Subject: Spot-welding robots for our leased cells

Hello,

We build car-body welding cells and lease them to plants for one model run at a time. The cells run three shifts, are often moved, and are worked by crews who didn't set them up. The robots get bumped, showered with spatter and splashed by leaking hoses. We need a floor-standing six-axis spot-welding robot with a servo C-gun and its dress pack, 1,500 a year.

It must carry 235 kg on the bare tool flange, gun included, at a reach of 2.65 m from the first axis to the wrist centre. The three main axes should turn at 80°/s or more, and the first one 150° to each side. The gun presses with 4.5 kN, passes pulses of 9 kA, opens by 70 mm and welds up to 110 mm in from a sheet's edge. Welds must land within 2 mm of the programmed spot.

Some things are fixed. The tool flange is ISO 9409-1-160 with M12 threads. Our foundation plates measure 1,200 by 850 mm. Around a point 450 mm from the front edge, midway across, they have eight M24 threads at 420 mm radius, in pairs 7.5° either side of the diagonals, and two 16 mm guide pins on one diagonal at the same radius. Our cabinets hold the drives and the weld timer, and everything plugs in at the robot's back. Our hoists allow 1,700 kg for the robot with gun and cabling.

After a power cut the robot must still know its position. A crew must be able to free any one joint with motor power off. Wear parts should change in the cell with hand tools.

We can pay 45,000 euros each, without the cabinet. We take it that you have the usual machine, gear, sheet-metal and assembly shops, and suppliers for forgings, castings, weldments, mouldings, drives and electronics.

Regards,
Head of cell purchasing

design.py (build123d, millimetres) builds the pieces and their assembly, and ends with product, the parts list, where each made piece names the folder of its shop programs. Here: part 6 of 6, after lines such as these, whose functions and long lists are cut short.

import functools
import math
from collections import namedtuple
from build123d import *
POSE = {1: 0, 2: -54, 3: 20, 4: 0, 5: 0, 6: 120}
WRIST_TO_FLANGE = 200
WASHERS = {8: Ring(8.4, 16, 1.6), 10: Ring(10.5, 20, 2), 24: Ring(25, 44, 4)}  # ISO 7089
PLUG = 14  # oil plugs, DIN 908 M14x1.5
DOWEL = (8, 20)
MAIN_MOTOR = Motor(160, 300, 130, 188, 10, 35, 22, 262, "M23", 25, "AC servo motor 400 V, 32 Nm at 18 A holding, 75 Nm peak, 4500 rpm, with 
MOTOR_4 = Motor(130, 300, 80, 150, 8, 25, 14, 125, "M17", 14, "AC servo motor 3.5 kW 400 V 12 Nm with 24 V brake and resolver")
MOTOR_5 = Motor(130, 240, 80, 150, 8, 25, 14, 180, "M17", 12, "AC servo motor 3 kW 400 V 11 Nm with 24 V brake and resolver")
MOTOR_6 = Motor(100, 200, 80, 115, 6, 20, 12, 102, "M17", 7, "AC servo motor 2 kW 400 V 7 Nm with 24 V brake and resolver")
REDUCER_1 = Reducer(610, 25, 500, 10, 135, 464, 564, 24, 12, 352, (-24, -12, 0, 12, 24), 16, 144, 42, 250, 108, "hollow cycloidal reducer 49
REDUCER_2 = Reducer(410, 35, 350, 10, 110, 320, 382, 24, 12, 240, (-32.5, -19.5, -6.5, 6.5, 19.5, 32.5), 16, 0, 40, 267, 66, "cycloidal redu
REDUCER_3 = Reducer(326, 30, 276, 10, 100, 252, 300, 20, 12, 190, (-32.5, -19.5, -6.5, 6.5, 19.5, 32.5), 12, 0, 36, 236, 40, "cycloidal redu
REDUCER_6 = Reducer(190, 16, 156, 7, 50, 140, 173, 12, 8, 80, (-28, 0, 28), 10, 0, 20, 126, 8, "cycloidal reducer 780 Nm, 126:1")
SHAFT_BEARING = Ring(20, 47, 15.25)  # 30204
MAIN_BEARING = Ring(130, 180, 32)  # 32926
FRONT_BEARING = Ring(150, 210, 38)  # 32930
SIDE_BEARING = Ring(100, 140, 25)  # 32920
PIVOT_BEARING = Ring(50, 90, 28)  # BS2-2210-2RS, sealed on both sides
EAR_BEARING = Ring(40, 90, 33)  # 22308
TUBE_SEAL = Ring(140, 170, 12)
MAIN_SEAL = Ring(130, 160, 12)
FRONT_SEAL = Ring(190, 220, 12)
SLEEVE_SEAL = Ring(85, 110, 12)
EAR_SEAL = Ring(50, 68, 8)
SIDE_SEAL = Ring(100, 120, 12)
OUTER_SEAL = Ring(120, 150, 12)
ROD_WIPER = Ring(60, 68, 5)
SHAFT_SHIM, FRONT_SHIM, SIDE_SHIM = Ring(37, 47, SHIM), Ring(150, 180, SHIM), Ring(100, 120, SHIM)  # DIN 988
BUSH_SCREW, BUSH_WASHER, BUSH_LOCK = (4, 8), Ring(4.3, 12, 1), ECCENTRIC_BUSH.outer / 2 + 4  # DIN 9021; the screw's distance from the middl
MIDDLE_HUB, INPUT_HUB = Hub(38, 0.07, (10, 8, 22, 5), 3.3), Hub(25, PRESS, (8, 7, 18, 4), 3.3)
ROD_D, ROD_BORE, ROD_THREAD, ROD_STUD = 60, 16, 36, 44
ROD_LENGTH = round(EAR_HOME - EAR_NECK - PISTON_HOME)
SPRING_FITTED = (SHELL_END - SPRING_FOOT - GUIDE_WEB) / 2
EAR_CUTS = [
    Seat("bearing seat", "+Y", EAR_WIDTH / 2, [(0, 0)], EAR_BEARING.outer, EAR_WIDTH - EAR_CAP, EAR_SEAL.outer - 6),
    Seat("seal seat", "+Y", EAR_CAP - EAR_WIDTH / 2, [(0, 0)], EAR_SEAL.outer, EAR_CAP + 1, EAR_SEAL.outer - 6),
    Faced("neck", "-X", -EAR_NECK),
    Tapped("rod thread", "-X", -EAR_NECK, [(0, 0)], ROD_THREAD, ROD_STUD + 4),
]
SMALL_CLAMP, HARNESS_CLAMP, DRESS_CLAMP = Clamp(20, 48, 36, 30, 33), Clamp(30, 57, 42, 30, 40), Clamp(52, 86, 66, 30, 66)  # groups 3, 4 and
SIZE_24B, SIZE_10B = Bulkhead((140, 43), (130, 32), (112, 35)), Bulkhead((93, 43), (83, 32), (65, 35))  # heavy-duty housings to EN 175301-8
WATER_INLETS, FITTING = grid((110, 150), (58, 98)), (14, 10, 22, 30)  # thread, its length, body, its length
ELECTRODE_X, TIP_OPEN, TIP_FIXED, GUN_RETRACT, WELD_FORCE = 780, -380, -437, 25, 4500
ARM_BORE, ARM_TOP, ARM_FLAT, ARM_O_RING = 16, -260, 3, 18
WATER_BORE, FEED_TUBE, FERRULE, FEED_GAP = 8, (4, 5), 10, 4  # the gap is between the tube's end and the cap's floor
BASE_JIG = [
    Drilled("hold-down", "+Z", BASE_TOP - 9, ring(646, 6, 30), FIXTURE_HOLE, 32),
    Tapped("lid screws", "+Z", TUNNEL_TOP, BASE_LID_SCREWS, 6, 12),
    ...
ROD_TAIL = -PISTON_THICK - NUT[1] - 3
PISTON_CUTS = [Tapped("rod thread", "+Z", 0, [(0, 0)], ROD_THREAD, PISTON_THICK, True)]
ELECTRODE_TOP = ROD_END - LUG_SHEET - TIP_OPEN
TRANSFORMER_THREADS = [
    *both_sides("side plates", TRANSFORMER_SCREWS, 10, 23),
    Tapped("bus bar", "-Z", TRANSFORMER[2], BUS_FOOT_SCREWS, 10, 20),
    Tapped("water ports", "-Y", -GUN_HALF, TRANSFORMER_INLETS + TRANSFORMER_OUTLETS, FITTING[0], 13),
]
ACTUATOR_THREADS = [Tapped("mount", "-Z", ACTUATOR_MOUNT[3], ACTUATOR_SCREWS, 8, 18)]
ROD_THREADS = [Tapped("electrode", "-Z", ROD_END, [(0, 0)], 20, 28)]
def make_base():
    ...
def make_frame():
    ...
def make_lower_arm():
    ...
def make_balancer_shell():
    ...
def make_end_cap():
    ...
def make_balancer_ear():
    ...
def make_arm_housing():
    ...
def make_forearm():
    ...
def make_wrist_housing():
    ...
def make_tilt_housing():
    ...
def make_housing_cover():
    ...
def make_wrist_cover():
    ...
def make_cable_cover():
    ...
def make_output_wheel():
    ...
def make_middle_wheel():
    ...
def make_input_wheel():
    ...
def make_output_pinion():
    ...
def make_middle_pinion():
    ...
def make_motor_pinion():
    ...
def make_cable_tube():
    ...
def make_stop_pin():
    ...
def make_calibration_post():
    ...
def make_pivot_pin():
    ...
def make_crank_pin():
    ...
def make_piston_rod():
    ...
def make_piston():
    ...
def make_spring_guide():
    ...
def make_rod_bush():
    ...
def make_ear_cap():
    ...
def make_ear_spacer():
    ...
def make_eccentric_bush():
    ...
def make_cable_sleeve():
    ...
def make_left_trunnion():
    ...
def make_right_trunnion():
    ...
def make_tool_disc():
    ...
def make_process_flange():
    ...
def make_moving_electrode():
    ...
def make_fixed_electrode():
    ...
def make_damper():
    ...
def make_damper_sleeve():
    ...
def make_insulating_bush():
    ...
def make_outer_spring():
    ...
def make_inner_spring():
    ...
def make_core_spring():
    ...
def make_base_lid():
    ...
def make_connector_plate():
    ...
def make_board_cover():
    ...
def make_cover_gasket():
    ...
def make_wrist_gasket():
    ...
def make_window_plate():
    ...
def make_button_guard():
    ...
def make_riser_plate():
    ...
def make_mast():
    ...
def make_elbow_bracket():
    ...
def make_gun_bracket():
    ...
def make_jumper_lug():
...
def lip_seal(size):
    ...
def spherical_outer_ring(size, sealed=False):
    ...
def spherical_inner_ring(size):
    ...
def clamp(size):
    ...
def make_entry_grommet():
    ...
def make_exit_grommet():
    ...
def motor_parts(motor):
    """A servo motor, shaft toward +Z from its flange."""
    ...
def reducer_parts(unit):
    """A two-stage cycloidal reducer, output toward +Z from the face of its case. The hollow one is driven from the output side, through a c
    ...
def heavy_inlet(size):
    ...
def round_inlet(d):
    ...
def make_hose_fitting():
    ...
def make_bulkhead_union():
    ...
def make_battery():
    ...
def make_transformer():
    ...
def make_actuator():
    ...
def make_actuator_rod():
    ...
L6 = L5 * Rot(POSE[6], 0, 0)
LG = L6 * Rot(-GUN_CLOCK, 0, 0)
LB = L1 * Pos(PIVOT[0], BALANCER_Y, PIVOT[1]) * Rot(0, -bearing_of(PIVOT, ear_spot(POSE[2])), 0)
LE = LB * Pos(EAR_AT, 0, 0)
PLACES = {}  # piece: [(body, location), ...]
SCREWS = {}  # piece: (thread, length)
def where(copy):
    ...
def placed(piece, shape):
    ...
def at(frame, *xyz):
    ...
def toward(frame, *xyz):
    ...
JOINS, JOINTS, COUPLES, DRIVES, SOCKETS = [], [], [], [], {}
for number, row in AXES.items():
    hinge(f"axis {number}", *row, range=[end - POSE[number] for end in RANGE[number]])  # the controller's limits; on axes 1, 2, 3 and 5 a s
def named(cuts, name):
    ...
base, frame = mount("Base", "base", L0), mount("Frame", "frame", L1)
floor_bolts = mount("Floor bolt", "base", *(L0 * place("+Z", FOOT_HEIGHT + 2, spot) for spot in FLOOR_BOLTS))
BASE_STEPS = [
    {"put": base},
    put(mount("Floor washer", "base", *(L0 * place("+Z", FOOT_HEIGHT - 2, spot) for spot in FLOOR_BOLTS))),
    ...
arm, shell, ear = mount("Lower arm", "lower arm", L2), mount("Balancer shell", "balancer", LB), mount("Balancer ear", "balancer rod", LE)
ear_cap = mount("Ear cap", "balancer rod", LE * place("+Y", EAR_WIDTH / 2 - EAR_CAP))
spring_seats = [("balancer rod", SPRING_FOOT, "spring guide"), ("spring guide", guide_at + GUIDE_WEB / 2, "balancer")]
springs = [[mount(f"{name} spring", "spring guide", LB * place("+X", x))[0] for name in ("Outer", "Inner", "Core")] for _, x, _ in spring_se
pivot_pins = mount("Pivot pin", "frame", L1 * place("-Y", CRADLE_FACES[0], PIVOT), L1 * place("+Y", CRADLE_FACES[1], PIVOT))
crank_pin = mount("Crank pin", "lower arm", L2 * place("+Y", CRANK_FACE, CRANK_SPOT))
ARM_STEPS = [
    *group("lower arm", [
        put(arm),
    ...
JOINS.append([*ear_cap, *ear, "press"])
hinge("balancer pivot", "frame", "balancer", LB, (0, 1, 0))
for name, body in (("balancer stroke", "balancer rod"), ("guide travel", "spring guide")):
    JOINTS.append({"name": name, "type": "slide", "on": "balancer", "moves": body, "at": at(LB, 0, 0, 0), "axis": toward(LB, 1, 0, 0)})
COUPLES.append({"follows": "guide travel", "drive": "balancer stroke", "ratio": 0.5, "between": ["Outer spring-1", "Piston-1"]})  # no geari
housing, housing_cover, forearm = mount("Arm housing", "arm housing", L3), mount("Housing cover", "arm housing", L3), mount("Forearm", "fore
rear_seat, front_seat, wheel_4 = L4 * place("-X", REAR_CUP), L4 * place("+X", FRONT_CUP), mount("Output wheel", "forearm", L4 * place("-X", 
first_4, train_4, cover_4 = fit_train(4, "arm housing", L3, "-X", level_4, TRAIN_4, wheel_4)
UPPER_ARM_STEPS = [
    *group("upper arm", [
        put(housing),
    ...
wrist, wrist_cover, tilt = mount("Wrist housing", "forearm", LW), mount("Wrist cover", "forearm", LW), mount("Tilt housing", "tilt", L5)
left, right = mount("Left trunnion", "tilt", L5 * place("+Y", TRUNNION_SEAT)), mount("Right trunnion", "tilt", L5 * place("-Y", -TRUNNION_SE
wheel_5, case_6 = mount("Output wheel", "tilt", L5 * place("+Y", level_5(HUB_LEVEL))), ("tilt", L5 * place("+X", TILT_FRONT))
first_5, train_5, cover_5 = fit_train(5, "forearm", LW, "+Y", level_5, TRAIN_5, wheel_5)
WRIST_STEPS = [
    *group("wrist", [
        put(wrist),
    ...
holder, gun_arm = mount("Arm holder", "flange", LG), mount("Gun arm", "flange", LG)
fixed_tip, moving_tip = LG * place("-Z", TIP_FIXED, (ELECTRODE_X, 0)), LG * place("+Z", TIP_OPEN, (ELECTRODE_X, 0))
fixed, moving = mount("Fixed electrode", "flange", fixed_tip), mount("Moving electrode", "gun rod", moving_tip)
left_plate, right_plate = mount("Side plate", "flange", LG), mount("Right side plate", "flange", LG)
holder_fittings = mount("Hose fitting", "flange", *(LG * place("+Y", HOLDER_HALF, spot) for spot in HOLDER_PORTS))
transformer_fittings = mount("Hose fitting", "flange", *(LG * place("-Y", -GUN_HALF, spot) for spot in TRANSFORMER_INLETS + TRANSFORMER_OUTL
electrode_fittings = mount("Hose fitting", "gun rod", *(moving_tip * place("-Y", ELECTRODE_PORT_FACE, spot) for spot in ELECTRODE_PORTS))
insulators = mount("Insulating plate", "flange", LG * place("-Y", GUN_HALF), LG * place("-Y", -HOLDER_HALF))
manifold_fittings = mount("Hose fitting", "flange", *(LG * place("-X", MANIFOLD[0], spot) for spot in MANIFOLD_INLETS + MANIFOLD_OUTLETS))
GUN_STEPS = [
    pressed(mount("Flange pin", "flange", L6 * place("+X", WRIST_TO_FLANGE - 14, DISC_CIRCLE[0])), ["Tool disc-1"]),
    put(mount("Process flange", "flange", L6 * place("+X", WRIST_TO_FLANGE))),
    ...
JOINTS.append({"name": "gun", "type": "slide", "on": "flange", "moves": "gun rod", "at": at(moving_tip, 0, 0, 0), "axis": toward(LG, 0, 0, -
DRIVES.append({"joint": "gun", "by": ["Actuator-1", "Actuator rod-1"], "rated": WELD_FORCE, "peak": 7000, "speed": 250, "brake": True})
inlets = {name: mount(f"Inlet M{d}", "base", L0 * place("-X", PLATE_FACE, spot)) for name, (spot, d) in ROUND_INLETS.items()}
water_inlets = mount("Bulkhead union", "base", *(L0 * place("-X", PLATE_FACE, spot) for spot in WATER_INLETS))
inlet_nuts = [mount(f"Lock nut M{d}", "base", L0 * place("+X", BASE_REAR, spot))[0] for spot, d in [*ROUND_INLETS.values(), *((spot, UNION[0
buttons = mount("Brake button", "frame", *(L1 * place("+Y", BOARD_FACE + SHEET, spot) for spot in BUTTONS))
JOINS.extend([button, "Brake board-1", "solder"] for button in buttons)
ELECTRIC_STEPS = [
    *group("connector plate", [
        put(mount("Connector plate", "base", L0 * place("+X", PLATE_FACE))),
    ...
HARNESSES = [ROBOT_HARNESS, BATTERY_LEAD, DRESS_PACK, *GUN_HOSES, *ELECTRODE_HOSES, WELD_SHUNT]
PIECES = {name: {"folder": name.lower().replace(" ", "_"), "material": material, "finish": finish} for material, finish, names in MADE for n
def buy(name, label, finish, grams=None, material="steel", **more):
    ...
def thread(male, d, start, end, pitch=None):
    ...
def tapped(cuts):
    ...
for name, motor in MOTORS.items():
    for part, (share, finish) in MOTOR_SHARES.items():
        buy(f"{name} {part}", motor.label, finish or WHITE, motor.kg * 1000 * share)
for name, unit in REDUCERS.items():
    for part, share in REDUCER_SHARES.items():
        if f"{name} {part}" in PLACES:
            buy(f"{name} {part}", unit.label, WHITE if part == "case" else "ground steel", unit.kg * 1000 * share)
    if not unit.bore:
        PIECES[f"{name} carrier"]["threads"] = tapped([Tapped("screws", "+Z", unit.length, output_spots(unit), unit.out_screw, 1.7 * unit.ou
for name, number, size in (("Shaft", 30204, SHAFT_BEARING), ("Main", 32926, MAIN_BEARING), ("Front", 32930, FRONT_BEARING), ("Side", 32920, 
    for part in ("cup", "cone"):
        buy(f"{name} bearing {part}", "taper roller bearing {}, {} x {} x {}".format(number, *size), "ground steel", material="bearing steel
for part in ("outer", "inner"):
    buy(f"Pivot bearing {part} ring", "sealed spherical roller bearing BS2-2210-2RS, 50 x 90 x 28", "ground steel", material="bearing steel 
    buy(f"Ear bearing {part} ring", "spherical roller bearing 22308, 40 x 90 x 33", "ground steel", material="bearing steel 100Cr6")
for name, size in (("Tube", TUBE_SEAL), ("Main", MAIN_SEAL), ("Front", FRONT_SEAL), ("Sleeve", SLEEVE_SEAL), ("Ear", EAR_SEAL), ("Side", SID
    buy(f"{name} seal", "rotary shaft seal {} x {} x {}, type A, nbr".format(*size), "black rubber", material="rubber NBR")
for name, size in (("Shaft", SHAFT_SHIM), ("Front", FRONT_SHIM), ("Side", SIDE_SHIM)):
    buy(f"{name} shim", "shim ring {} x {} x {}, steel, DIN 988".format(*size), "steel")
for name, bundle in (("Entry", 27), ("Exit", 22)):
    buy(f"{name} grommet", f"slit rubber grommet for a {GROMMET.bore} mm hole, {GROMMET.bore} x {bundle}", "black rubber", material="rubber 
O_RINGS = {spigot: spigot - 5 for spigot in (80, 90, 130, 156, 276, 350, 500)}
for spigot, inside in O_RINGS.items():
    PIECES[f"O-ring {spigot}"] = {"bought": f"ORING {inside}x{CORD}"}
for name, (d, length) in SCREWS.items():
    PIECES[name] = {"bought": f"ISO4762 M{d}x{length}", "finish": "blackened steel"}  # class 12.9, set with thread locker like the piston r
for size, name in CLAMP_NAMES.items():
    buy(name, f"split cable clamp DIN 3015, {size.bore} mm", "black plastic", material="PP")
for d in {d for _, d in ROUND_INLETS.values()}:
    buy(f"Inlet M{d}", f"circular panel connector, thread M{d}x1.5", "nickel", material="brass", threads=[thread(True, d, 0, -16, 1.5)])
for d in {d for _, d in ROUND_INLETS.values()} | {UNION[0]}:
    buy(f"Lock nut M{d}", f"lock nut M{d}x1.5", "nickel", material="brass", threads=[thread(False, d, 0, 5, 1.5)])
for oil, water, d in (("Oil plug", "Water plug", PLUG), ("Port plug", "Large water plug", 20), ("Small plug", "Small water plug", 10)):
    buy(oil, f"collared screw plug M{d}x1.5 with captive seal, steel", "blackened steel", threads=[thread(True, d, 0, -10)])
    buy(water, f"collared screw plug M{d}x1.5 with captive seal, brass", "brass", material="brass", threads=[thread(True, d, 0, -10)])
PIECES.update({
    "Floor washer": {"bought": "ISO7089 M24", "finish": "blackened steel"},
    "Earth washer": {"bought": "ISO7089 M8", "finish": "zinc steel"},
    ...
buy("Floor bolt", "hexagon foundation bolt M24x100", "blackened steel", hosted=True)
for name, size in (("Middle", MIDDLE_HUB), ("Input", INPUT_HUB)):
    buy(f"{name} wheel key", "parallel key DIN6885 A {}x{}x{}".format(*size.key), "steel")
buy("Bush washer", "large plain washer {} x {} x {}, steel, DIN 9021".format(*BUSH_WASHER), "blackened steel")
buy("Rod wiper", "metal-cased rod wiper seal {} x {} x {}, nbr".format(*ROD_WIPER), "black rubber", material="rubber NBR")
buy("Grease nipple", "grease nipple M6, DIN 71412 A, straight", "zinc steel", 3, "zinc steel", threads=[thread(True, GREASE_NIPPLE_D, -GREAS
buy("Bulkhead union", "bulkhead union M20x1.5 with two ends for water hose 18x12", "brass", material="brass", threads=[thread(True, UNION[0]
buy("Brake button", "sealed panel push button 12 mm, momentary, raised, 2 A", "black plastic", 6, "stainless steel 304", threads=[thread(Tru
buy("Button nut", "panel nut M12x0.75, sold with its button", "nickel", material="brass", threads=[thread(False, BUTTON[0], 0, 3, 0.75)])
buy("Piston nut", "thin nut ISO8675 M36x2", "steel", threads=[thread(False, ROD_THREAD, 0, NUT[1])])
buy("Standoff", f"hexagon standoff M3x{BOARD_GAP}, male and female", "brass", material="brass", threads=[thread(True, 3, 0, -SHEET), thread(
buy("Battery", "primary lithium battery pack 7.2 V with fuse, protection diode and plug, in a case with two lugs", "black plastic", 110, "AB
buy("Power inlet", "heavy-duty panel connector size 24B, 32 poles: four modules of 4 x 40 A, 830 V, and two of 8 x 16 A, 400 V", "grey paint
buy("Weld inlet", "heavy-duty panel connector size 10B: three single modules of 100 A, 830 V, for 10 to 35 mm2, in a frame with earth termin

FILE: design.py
buy("Hose fitting", "hose fitting M14x1.5 for water hose 18x12", "brass", material="brass", threads=[thread(True, FITTING[0], 0, -FITTING[1])])
buy("Transformer", "water-cooled medium-frequency welding transformer 90 kVA with rectifier, thermal switch, insulated terminals and water take-offs", "#8f6a5e paint", 24000, threads=tapped(TRANSFORMER_THREADS))
buy("Actuator", "servo weld actuator 4.5 kN with roller screw, insulated rod that doesn't turn, brake and resolver", "#cfc9bb paint", 9500, "aluminium", threads=tapped(ACTUATOR_THREADS))
buy("Actuator rod", PIECES["Actuator"]["bought"], "chrome", 2000, threads=tapped(ROD_THREADS))
buy("Electrode cap", "electrode cap ISO 5821 F 16x20", "copper", material="copper")
buy("Straight feed tube", "PTFE cooling tube 5x4 with knurled brass ferrule, cut short", "white plastic", material="PTFE")
buy("Bent feed tube", "PTFE cooling tube 5x4 with knurled brass ferrule", "white plastic", material="PTFE", flexible=True)
buy("Cover sleeve", "flanged steel compression limiter sleeve for M6, 8 x 3", "zinc steel")
PIECES["Piston rod"]["threads"] = [thread(True, ROD_THREAD, ROD_TAIL, -4), thread(True, ROD_THREAD, ROD_LENGTH + ROD_STUD, ROD_LENGTH + 4)]
PIECES["Moving electrode"]["threads"] = [thread(True, 20, ELECTRODE_TOP + 30, ELECTRODE_TOP + 4)]
PIECES["Piston"]["threads"] = tapped(PISTON_CUTS)
PIECES["Balancer ear"]["threads"] = tapped([named(EAR_CUTS, "rod thread")])
PIECES["Calibration post"]["threads"] = [thread(True, 12, -16, -4)]
PIECES["Base"]["threads"] = tapped([named(BASE_JIG, "post")])


def posed(seconds, **axes):
    return {"move": {f"axis {name[1]}": angle - POSE[int(name[1])] for name, angle in axes.items()}, "seconds": seconds}


WELD = [{"move": {"gun": TIP_OPEN - TIP_FIXED}, "seconds": 0.4}, {"move": {"gun": 0}, "seconds": 0.4}]

if __name__ == "__main__":
    assembly = Compound(children=[
        *placed("Base", make_base()),  # Base
        *placed("Frame", make_frame()),  # Frame
        *placed("Floor bolt", make_floor_bolt()),  # Floor bolt
        *placed("Floor washer", flat_ring(WASHERS[24])),  # Floor washer
        *placed("Cable tube", make_cable_tube()),  # Cable tube
        *placed("Oil plug", screw_plug(PLUG)),  # Oil plug
        *placed("Earth washer", flat_ring(WASHERS[8])),  # Earth washer
        *placed("Earth screw", cap_screw(*SCREWS["Earth screw"])),  # Earth screw
        *placed("Harness clamp", clamp(HARNESS_CLAMP)),  # Harness clamp
        *placed("Harness clamp screw", cap_screw(*SCREWS["Harness clamp screw"])),  # Harness clamp screw
        *placed("Dress clamp", clamp(DRESS_CLAMP)),  # Dress clamp
        *placed("Dress clamp screw", cap_screw(*SCREWS["Dress clamp screw"])),  # Dress clamp screw
        *placed("Tube seal", lip_seal(TUBE_SEAL)),  # Tube seal
        *placed("Stop pin", make_stop_pin()),  # Stop pin
        *placed("Stop pin screw", cap_screw(*SCREWS["Stop pin screw"])),  # Stop pin screw
        *placed("Reducer 1 case", reducer_parts(REDUCER_1)["case"]),  # Reducer 1 case
        *placed("Reducer 1 carrier", reducer_parts(REDUCER_1)["carrier"]),  # Reducer 1 carrier
        *placed("Reducer 1 bearing", reducer_parts(REDUCER_1)["bearing"]),  # Reducer 1 bearing
        *placed("Reducer 1 disc", reducer_parts(REDUCER_1)["disc"]),  # Reducer 1 disc
        *placed("Reducer 1 crank", reducer_parts(REDUCER_1)["crank"]),  # Reducer 1 crank
        *placed("Reducer 1 centre gear", reducer_parts(REDUCER_1)["centre gear"]),  # Reducer 1 centre gear
        *placed("O-ring 500", o_ring(O_RINGS[500])),  # O-ring 500
        *placed("Reducer 1 output screw", cap_screw(*SCREWS["Reducer 1 output screw"])),  # Reducer 1 output screw
        *placed("Reducer 1 case screw", cap_screw(*SCREWS["Reducer 1 case screw"])),  # Reducer 1 case screw
        *placed("Calibration post", make_calibration_post()),  # Calibration post
        *placed("Main motor housing", motor_parts(MAIN_MOTOR)["housing"]),  # Main motor housing
        *placed("Main motor cover", motor_parts(MAIN_MOTOR)["cover"]),  # Main motor cover
        *placed("Main motor stator", motor_parts(MAIN_MOTOR)["stator"]),  # Main motor stator
        *placed("Main motor rotor", motor_parts(MAIN_MOTOR)["rotor"]),  # Main motor rotor
        *placed("Main motor bearing", motor_parts(MAIN_MOTOR)["bearing"]),  # Main motor bearing
        *placed("Main motor brake", motor_parts(MAIN_MOTOR)["brake"]),  # Main motor brake
        *placed("Main motor resolver", motor_parts(MAIN_MOTOR)["resolver"]),  # Main motor resolver
        *placed("Reducer 1 input gear", reducer_parts(REDUCER_1)["input gear"]),  # Reducer 1 input gear
        *placed("O-ring 130", o_ring(O_RINGS[130])),  # O-ring 130
        *placed("Main motor screw", cap_screw(*SCREWS["Main motor screw"])),  # Main motor screw
        *placed("Riser plate", make_riser_plate()),  # Riser plate
        *placed("Bracket screw", cap_screw(*SCREWS["Bracket screw"])),  # Bracket screw
        *placed("Window plate", make_window_plate()),  # Window plate
        *placed("Cover screw", cap_screw(*SCREWS["Cover screw"])),  # Cover screw
        *placed("Entry grommet", make_entry_grommet()),  # Entry grommet
        *placed("Exit grommet", make_exit_grommet()),  # Exit grommet
        *placed("Reducer 2 case", reducer_parts(REDUCER_2)["case"]),  # Reducer 2 case
        *placed("Reducer 2 carrier", reducer_parts(REDUCER_2)["carrier"]),  # Reducer 2 carrier
        *placed("Reducer 2 bearing", reducer_parts(REDUCER_2)["bearing"]),  # Reducer 2 bearing
        *placed("Reducer 2 disc", reducer_parts(REDUCER_2)["disc"]),  # Reducer 2 disc
        *placed("Reducer 2 crank", reducer_parts(REDUCER_2)["crank"]),  # Reducer 2 crank
        *placed("O-ring 350", o_ring(O_RINGS[350])),  # O-ring 350
        *placed("Reducer 2 case screw", cap_screw(*SCREWS["Reducer 2 case screw"])),  # Reducer 2 case screw
        *placed("Lower arm", make_lower_arm()),  # Lower arm
        *placed("Balancer shell", make_balancer_shell()),  # Balancer shell
        *placed("Balancer ear", make_balancer_ear()),  # Balancer ear
        *placed("Ear cap", make_ear_cap()),  # Ear cap
        *placed("Outer spring", make_outer_spring()),  # Outer spring
        *placed("Inner spring", make_inner_spring()),  # Inner spring
        *placed("Core spring", make_core_spring()),  # Core spring
        *placed("Pivot pin", make_pivot_pin()),  # Pivot pin
        *placed("Crank pin", make_crank_pin()),  # Crank pin
        *placed("Damper", make_damper()),  # Damper
        *placed("Damper sleeve", make_damper_sleeve()),  # Damper sleeve
        *placed("Damper screw", cap_screw(*SCREWS["Damper screw"])),  # Damper screw
        *placed("Reducer 2 output screw", cap_screw(*SCREWS["Reducer 2 output screw"])),  # Reducer 2 output screw
        *placed("Reducer 2 input gear", reducer_parts(REDUCER_2)["input gear"]),  # Reducer 2 input gear
        *placed("Rod bush", make_rod_bush()),  # Rod bush
        *placed("Pivot bearing outer ring", spherical_outer_ring(PIVOT_BEARING, True)),  # Pivot bearing outer ring
        *placed("Pivot bearing inner ring", spherical_inner_ring(PIVOT_BEARING)),  # Pivot bearing inner ring
        *placed("Piston rod", make_piston_rod()),  # Piston rod
        *placed("Piston", make_piston()),  # Piston
        *placed("Piston nut", make_piston_nut()),  # Piston nut
        *placed("Spring guide", make_spring_guide()),  # Spring guide
        *placed("End cap", make_end_cap()),  # End cap
        *placed("End cap screw", cap_screw(*SCREWS["End cap screw"])),  # End cap screw
        *placed("Port plug", screw_plug(20)),  # Port plug
        *placed("O-ring 90", o_ring(O_RINGS[90])),  # O-ring 90
        *placed("Ear seal", lip_seal(EAR_SEAL)),  # Ear seal
        *placed("Ear bearing outer ring", spherical_outer_ring(EAR_BEARING)),  # Ear bearing outer ring
        *placed("Ear bearing inner ring", spherical_inner_ring(EAR_BEARING)),  # Ear bearing inner ring
        *placed("Ear spacer", make_ear_spacer()),  # Ear spacer
        *placed("Rod wiper", lip_seal(ROD_WIPER)),  # Rod wiper
        *placed("Grease nipple", make_grease_nipple_nipple()),  # Grease nipple
        *placed("Pin screw", cap_screw(*SCREWS["Pin screw"])),  # Pin screw
        *placed("Hub bracket", make_hub_bracket()),  # Hub bracket
        *placed("Mast", make_mast()),  # Mast
        *placed("Elbow bracket", make_elbow_bracket()),  # Elbow bracket
        *placed("Arm housing", make_arm_housing()),  # Arm housing
        *placed("Housing cover", make_housing_cover()),  # Housing cover
        *placed("Forearm", make_forearm()),  # Forearm
        *placed("Output wheel", make_output_wheel()),  # Output wheel
        *placed("Output pinion", make_output_pinion()),  # Output pinion
        *placed("Middle wheel key", parallel_key(MIDDLE_HUB)),  # Middle wheel key
        *placed("Input wheel key", parallel_key(INPUT_HUB)),  # Input wheel key
        *placed("Eccentric bush", make_eccentric_bush()),  # Eccentric bush
        *placed("Bush washer", flat_ring(BUSH_WASHER)),  # Bush washer
        *placed("Bush screw", cap_screw(*BUSH_SCREW)),  # Bush screw
        *placed("Shaft bearing cup", cup(SHAFT_BEARING)),  # Shaft bearing cup
        *placed("Shaft bearing cone", cone(SHAFT_BEARING)),  # Shaft bearing cone
        *placed("Middle wheel", make_middle_wheel()),  # Middle wheel
        *placed("Shaft shim", flat_ring(SHAFT_SHIM)),  # Shaft shim
        *placed("Middle pinion", make_middle_pinion()),  # Middle pinion
        *placed("Input wheel", make_input_wheel()),  # Input wheel
        *placed("Main seal", lip_seal(MAIN_SEAL)),  # Main seal
        *placed("Main bearing cup", cup(MAIN_BEARING)),  # Main bearing cup
        *placed("Front bearing cup", cup(FRONT_BEARING)),  # Front bearing cup
        *placed("Front seal", lip_seal(FRONT_SEAL)),  # Front seal
        *placed("Front shim", flat_ring(FRONT_SHIM)),  # Front shim
        *placed("Front bearing cone", cone(FRONT_BEARING)),  # Front bearing cone
        *placed("Dowel", dowel(*DOWEL)),  # Dowel
        *placed("Cable sleeve", make_cable_sleeve()),  # Cable sleeve
        *placed("Small clamp", clamp(SMALL_CLAMP)),  # Small clamp
        *placed("Small clamp screw", cap_screw(*SCREWS["Small clamp screw"])),  # Small clamp screw
        *placed("Main bearing cone", cone(MAIN_BEARING)),  # Main bearing cone
        *placed("Wheel screw", cap_screw(*SCREWS["Wheel screw"])),  # Wheel screw
        *placed("Sleeve seal", lip_seal(SLEEVE_SEAL)),  # Sleeve seal
        *placed("Gear cover screw", cap_screw(*SCREWS["Gear cover screw"])),  # Gear cover screw
        *placed("Small plug", screw_plug(10)),  # Small plug
        *placed("Motor 4 housing", motor_parts(MOTOR_4)["housing"]),  # Motor 4 housing
        *placed("Motor 4 cover", motor_parts(MOTOR_4)["cover"]),  # Motor 4 cover
        *placed("Motor 4 stator", motor_parts(MOTOR_4)["stator"]),  # Motor 4 stator
        *placed("Motor 4 rotor", motor_parts(MOTOR_4)["rotor"]),  # Motor 4 rotor
        *placed("Motor 4 bearing", motor_parts(MOTOR_4)["bearing"]),  # Motor 4 bearing
        *placed("Motor 4 brake", motor_parts(MOTOR_4)["brake"]),  # Motor 4 brake
        *placed("Motor 4 resolver", motor_parts(MOTOR_4)["resolver"]),  # Motor 4 resolver
        *placed("Motor pinion", make_motor_pinion()),  # Motor pinion
        *placed("O-ring 80", o_ring(O_RINGS[80])),  # O-ring 80
        *placed("Motor 4 screw", cap_screw(*SCREWS["Motor 4 screw"])),  # Motor 4 screw
        *placed("Reducer 3 case", reducer_parts(REDUCER_3)["case"]),  # Reducer 3 case
        *placed("Reducer 3 carrier", reducer_parts(REDUCER_3)["carrier"]),  # Reducer 3 carrier
        *placed("Reducer 3 bearing", reducer_parts(REDUCER_3)["bearing"]),  # Reducer 3 bearing
        *placed("Reducer 3 disc", reducer_parts(REDUCER_3)["disc"]),  # Reducer 3 disc
        *placed("Reducer 3 crank", reducer_parts(REDUCER_3)["crank"]),  # Reducer 3 crank
        *placed("O-ring 276", o_ring(O_RINGS[276])),  # O-ring 276
        *placed("Reducer 3 case screw", cap_screw(*SCREWS["Reducer 3 case screw"])),  # Reducer 3 case screw
        *placed("Reducer 3 output screw", cap_screw(*SCREWS["Reducer 3 output screw"])),  # Reducer 3 output screw
        *placed("Reducer 3 input gear", reducer_parts(REDUCER_3)["input gear"]),  # Reducer 3 input gear
        *placed("Wrist housing", make_wrist_housing()),  # Wrist housing
        *placed("Wrist cover", make_wrist_cover()),  # Wrist cover
        *placed("Tilt housing", make_tilt_housing()),  # Tilt housing
        *placed("Left trunnion", make_left_trunnion()),  # Left trunnion
        *placed("Right trunnion", make_right_trunnion()),  # Right trunnion
        *placed("Side seal", lip_seal(SIDE_SEAL)),  # Side seal
        *placed("Outer seal", lip_seal(OUTER_SEAL)),  # Outer seal
        *placed("Side bearing cup", cup(SIDE_BEARING)),  # Side bearing cup
        *placed("Reducer 6 case", reducer_parts(REDUCER_6)["case"]),  # Reducer 6 case
        *placed("Reducer 6 carrier", reducer_parts(REDUCER_6)["carrier"]),  # Reducer 6 carrier
        *placed("Reducer 6 bearing", reducer_parts(REDUCER_6)["bearing"]),  # Reducer 6 bearing
        *placed("Reducer 6 disc", reducer_parts(REDUCER_6)["disc"]),  # Reducer 6 disc
        *placed("Reducer 6 crank", reducer_parts(REDUCER_6)["crank"]),  # Reducer 6 crank
        *placed("O-ring 156", o_ring(O_RINGS[156])),  # O-ring 156
        *placed("Reducer 6 case screw", cap_screw(*SCREWS["Reducer 6 case screw"])),  # Reducer 6 case screw
        *placed("Motor 6 housing", motor_parts(MOTOR_6)["housing"]),  # Motor 6 housing
        *placed("Motor 6 cover", motor_parts(MOTOR_6)["cover"]),  # Motor 6 cover
        *placed("Motor 6 stator", motor_parts(MOTOR_6)["stator"]),  # Motor 6 stator
        *placed("Motor 6 rotor", motor_parts(MOTOR_6)["rotor"]),  # Motor 6 rotor
        *placed("Motor 6 bearing", motor_parts(MOTOR_6)["bearing"]),  # Motor 6 bearing
        *placed("Motor 6 brake", motor_parts(MOTOR_6)["brake"]),  # Motor 6 brake
        *placed("Motor 6 resolver", motor_parts(MOTOR_6)["resolver"]),  # Motor 6 resolver
        *placed("Reducer 6 input gear", reducer_parts(REDUCER_6)["input gear"]),  # Reducer 6 input gear
        *placed("Motor 6 screw", cap_screw(*SCREWS["Motor 6 screw"])),  # Motor 6 screw
        *placed("Tool disc", make_tool_disc()),  # Tool disc
        *placed("Disc screw", cap_screw(*SCREWS["Disc screw"])),  # Disc screw
        *placed("Long dowel", dowel(8, 80)),  # Long dowel
        *placed("Long wheel screw", cap_screw(*SCREWS["Long wheel screw"])),  # Long wheel screw
        *placed("Side shim", flat_ring(SIDE_SHIM)),  # Side shim
        *placed("Side bearing cone", cone(SIDE_BEARING)),  # Side bearing cone
        *placed("Trunnion screw", cap_screw(*SCREWS["Trunnion screw"])),  # Trunnion screw
        *placed("Motor 5 housing", motor_parts(MOTOR_5)["housing"]),  # Motor 5 housing
        *placed("Motor 5 cover", motor_parts(MOTOR_5)["cover"]),  # Motor 5 cover
        *placed("Motor 5 stator", motor_parts(MOTOR_5)["stator"]),  # Motor 5 stator
        *placed("Motor 5 rotor", motor_parts(MOTOR_5)["rotor"]),  # Motor 5 rotor
        *placed("Motor 5 bearing", motor_parts(MOTOR_5)["bearing"]),  # Motor 5 bearing
        *placed("Motor 5 brake", motor_parts(MOTOR_5)["brake"]),  # Motor 5 brake
        *placed("Motor 5 resolver", motor_parts(MOTOR_5)["resolver"]),  # Motor 5 resolver
        *placed("Motor 5 screw", cap_screw(*SCREWS["Motor 5 screw"])),  # Motor 5 screw
        *placed("Wrist screw", cap_screw(*SCREWS["Wrist screw"])),  # Wrist screw
        *placed("Arm holder", make_arm_holder()),  # Arm holder
        *placed("Gun arm", make_gun_arm()),  # Gun arm
        *placed("Fixed electrode", make_fixed_electrode()),  # Fixed electrode
        *placed("Moving electrode", make_moving_electrode()),  # Moving electrode
        *placed("Side plate", make_side_plate()),  # Side plate
        *placed("Right side plate", make_right_side_plate()),  # Right side plate
        *placed("Hose fitting", make_hose_fitting()),  # Hose fitting
        *placed("Insulating plate", make_insulating_plate()),  # Insulating plate
        *placed("Flange pin", dowel(12, 30)),  # Flange pin
        *placed("Process flange", make_process_flange()),  # Process flange
        *placed("Flange screw", cap_screw(*SCREWS["Flange screw"])),  # Flange screw
        *placed("Gun bracket", make_gun_bracket()),  # Gun bracket
        *placed("Gun screw", cap_screw(*SCREWS["Gun screw"])),  # Gun screw
        *placed("Arm O-ring", o_ring(ARM_O_RING)),  # Arm O-ring
        *placed("Arm clamp", make_arm_clamp()),  # Arm clamp
        *placed("Arm clamp screw", cap_screw(*SCREWS["Arm clamp screw"])),  # Arm clamp screw
        *placed("Bent feed tube", make_bent_feed_tube()),  # Bent feed tube
        *placed("Electrode cap", make_electrode_cap()),  # Electrode cap
        *placed("Large water plug", screw_plug(20)),  # Large water plug
        *placed("Water plug", screw_plug(PLUG)),  # Water plug
        *placed("Bus bar", make_bus_bar()),  # Bus bar
        *placed("Bus bar screw", cap_screw(*SCREWS["Bus bar screw"])),  # Bus bar screw
        *placed("Transformer", make_transformer()),  # Transformer
        *placed("Actuator mount", make_actuator_mount()),  # Actuator mount
        *placed("Actuator", make_actuator()),  # Actuator
        *placed("Actuator rod", make_actuator_rod()),  # Actuator rod
        *placed("Actuator screw", cap_screw(*SCREWS["Actuator screw"])),  # Actuator screw
        *placed("Jumper lug", make_jumper_lug()),  # Jumper lug
        *placed("Straight feed tube", make_straight_feed_tube()),  # Straight feed tube
        *placed("Small water plug", screw_plug(10)),  # Small water plug
        *placed("Insulating bush", make_insulating_bush()),  # Insulating bush
        *placed("Holder washer", flat_ring(WASHERS[10])),  # Holder washer
        *placed("Holder screw", cap_screw(*SCREWS["Holder screw"])),  # Holder screw
        *placed("Side plate screw", cap_screw(*SCREWS["Side plate screw"])),  # Side plate screw
        *placed("Manifold", make_manifold()),  # Manifold
        *placed("Manifold screw", cap_screw(*SCREWS["Manifold screw"])),  # Manifold screw
        *placed("Gun cover", make_gun_cover()),  # Gun cover
        *placed("Cover sleeve", make_cover_sleeve()),  # Cover sleeve
        *placed("Inlet M16", round_inlet(16)),  # Inlet M16
        *placed("Inlet M20", round_inlet(20)),  # Inlet M20
        *placed("Lock nut M16", lock_nut(16)),  # Lock nut M16
        *placed("Lock nut M20", lock_nut(20)),  # Lock nut M20
        *placed("Bulkhead union", make_bulkhead_union()),  # Bulkhead union
        *placed("Connector plate", make_connector_plate()),  # Connector plate
        *placed("Power inlet", heavy_inlet(SIZE_24B)),  # Power inlet
        *placed("Weld inlet", heavy_inlet(SIZE_10B)),  # Weld inlet
        *placed("Inlet screw", cap_screw(*SCREWS["Inlet screw"])),  # Inlet screw
        *placed("Board cover", make_board_cover()),  # Board cover
        *placed("Cover gasket", make_cover_gasket()),  # Cover gasket
        *placed("Board cover screw", cap_screw(*SCREWS["Board cover screw"])),  # Board cover screw
        *placed("Brake button", make_brake_button()),  # Brake button
        *placed("Button nut", make_button_nut()),  # Button nut
        *placed("Button guard", make_button_guard()),  # Button guard
        *placed("Guard screw", cap_screw(*SCREWS["Guard screw"])),  # Guard screw
        *placed("Standoff", make_standoff()),  # Standoff
        *placed("Measurement board", make_measurement_board()),  # Measurement board
        *placed("Brake board", make_brake_board()),  # Brake board
        *placed("Board screw", cap_screw(*SCREWS["Board screw"])),  # Board screw
        *placed("Battery", make_battery()),  # Battery
        *placed("Battery screw", cap_screw(*SCREWS["Battery screw"])),  # Battery screw
        *placed("Wrist gasket", make_wrist_gasket()),  # Wrist gasket
        *placed("Cable cover", make_cable_cover()),  # Cable cover
        *placed("Cable cover screw", cap_screw(*SCREWS["Cable cover screw"])),  # Cable cover screw
        *placed("Base lid", make_base_lid()),  # Base lid
    ])

    product = {
        "name": "Six-axis spot-welding robot",
        "yearly": 1500,
        "pieces": PIECES,
        "bodies": {body: [f"{piece}-{k}" for piece, copies in PLACES.items() for k, (own, _) in enumerate(copies, 1) if own == body] for body in ["base"] + [joint["moves"] for joint in JOINTS]},
        "joins": JOINS,
        "joints": JOINTS,
        "loops": [{"between": ["balancer rod", "lower arm"], "at": at(LE, 0, 0, 0), "axis": toward(LE, 0, 1, 0)}],
        "couples": COUPLES,
        "stops": [{"joint": "gun", "at": TIP_OPEN - TIP_FIXED, "between": ["Electrode cap-2", "Electrode cap-1"]}, {"joint": "gun", "at": -GUN_RETRACT, "between": ["Actuator rod-1", "Actuator-1"]}],
        "springs": [{"copy": copy, "from": [start, at(LB, x, 0, 0)], "to": [end, at(LB, x + SPRING_FITTED, 0, 0)]} for pair, (start, x, end) in zip(springs, spring_seats) for copy in pair],
        "drives": DRIVES,
        "tools": [{"on": "Tool disc-1", "at": at(L6, WRIST_TO_FLANGE, 0, 0), "payload_kg": 235}],  # the bare flange's rating; the gun's 105 kg are part of it, and don't come on top
        "harnesses": HARNESSES,
        "tolerances": {"together": [["Arm housing", "Housing cover"], ["Wrist housing", "Wrist cover"], ["Reducer 6 carrier", "Tool disc"]]},  # their dowel holes get the last pass of the reamer with both pieces screwed together
        "order": BASE_STEPS + ARM_STEPS + UPPER_ARM_STEPS + WRIST_STEPS + GUN_STEPS + ELECTRIC_STEPS,
        "show": [
            posed(1.6, a1=-35, a2=25, a3=-5, a4=0, a5=-20, a6=120), *WELD,
            posed(1.2, a1=10, a2=12, a3=12, a4=45, a5=35, a6=20), *WELD,
            posed(1.2, a1=45, a2=-10, a3=20, a4=-40, a5=55, a6=70), *WELD,
            posed(1.6, **{f"a{axis}": angle for axis, angle in POSE.items()}),
        ],
        "stands": False,
        "mounted": ["Base-1", *floor_bolts],
        "part_of": "welding cell with its foundation plate",
        "spec": {
            "grams": 1430000,
            "mates": [["Tool disc-1", "PCD 160"]],
            "loads": [{"on": "Electrode cap-1", "newtons": WELD_FORCE, "way": toward(LG, 0, 0, -1), "at": at(fixed_tip, 0, 0, 0)}],
            "flows": [{"of": "water", "bar": 6, "in": at(where(supply), 0, 0, 20), "out": at(where(back), 0, 0, 20), "bore": FEED_TUBE[0]}
                      for supply, back in (holder_fittings[::-1], electrode_fittings, manifold_fittings[1::2], manifold_fittings[2::-2])],
        },
    }
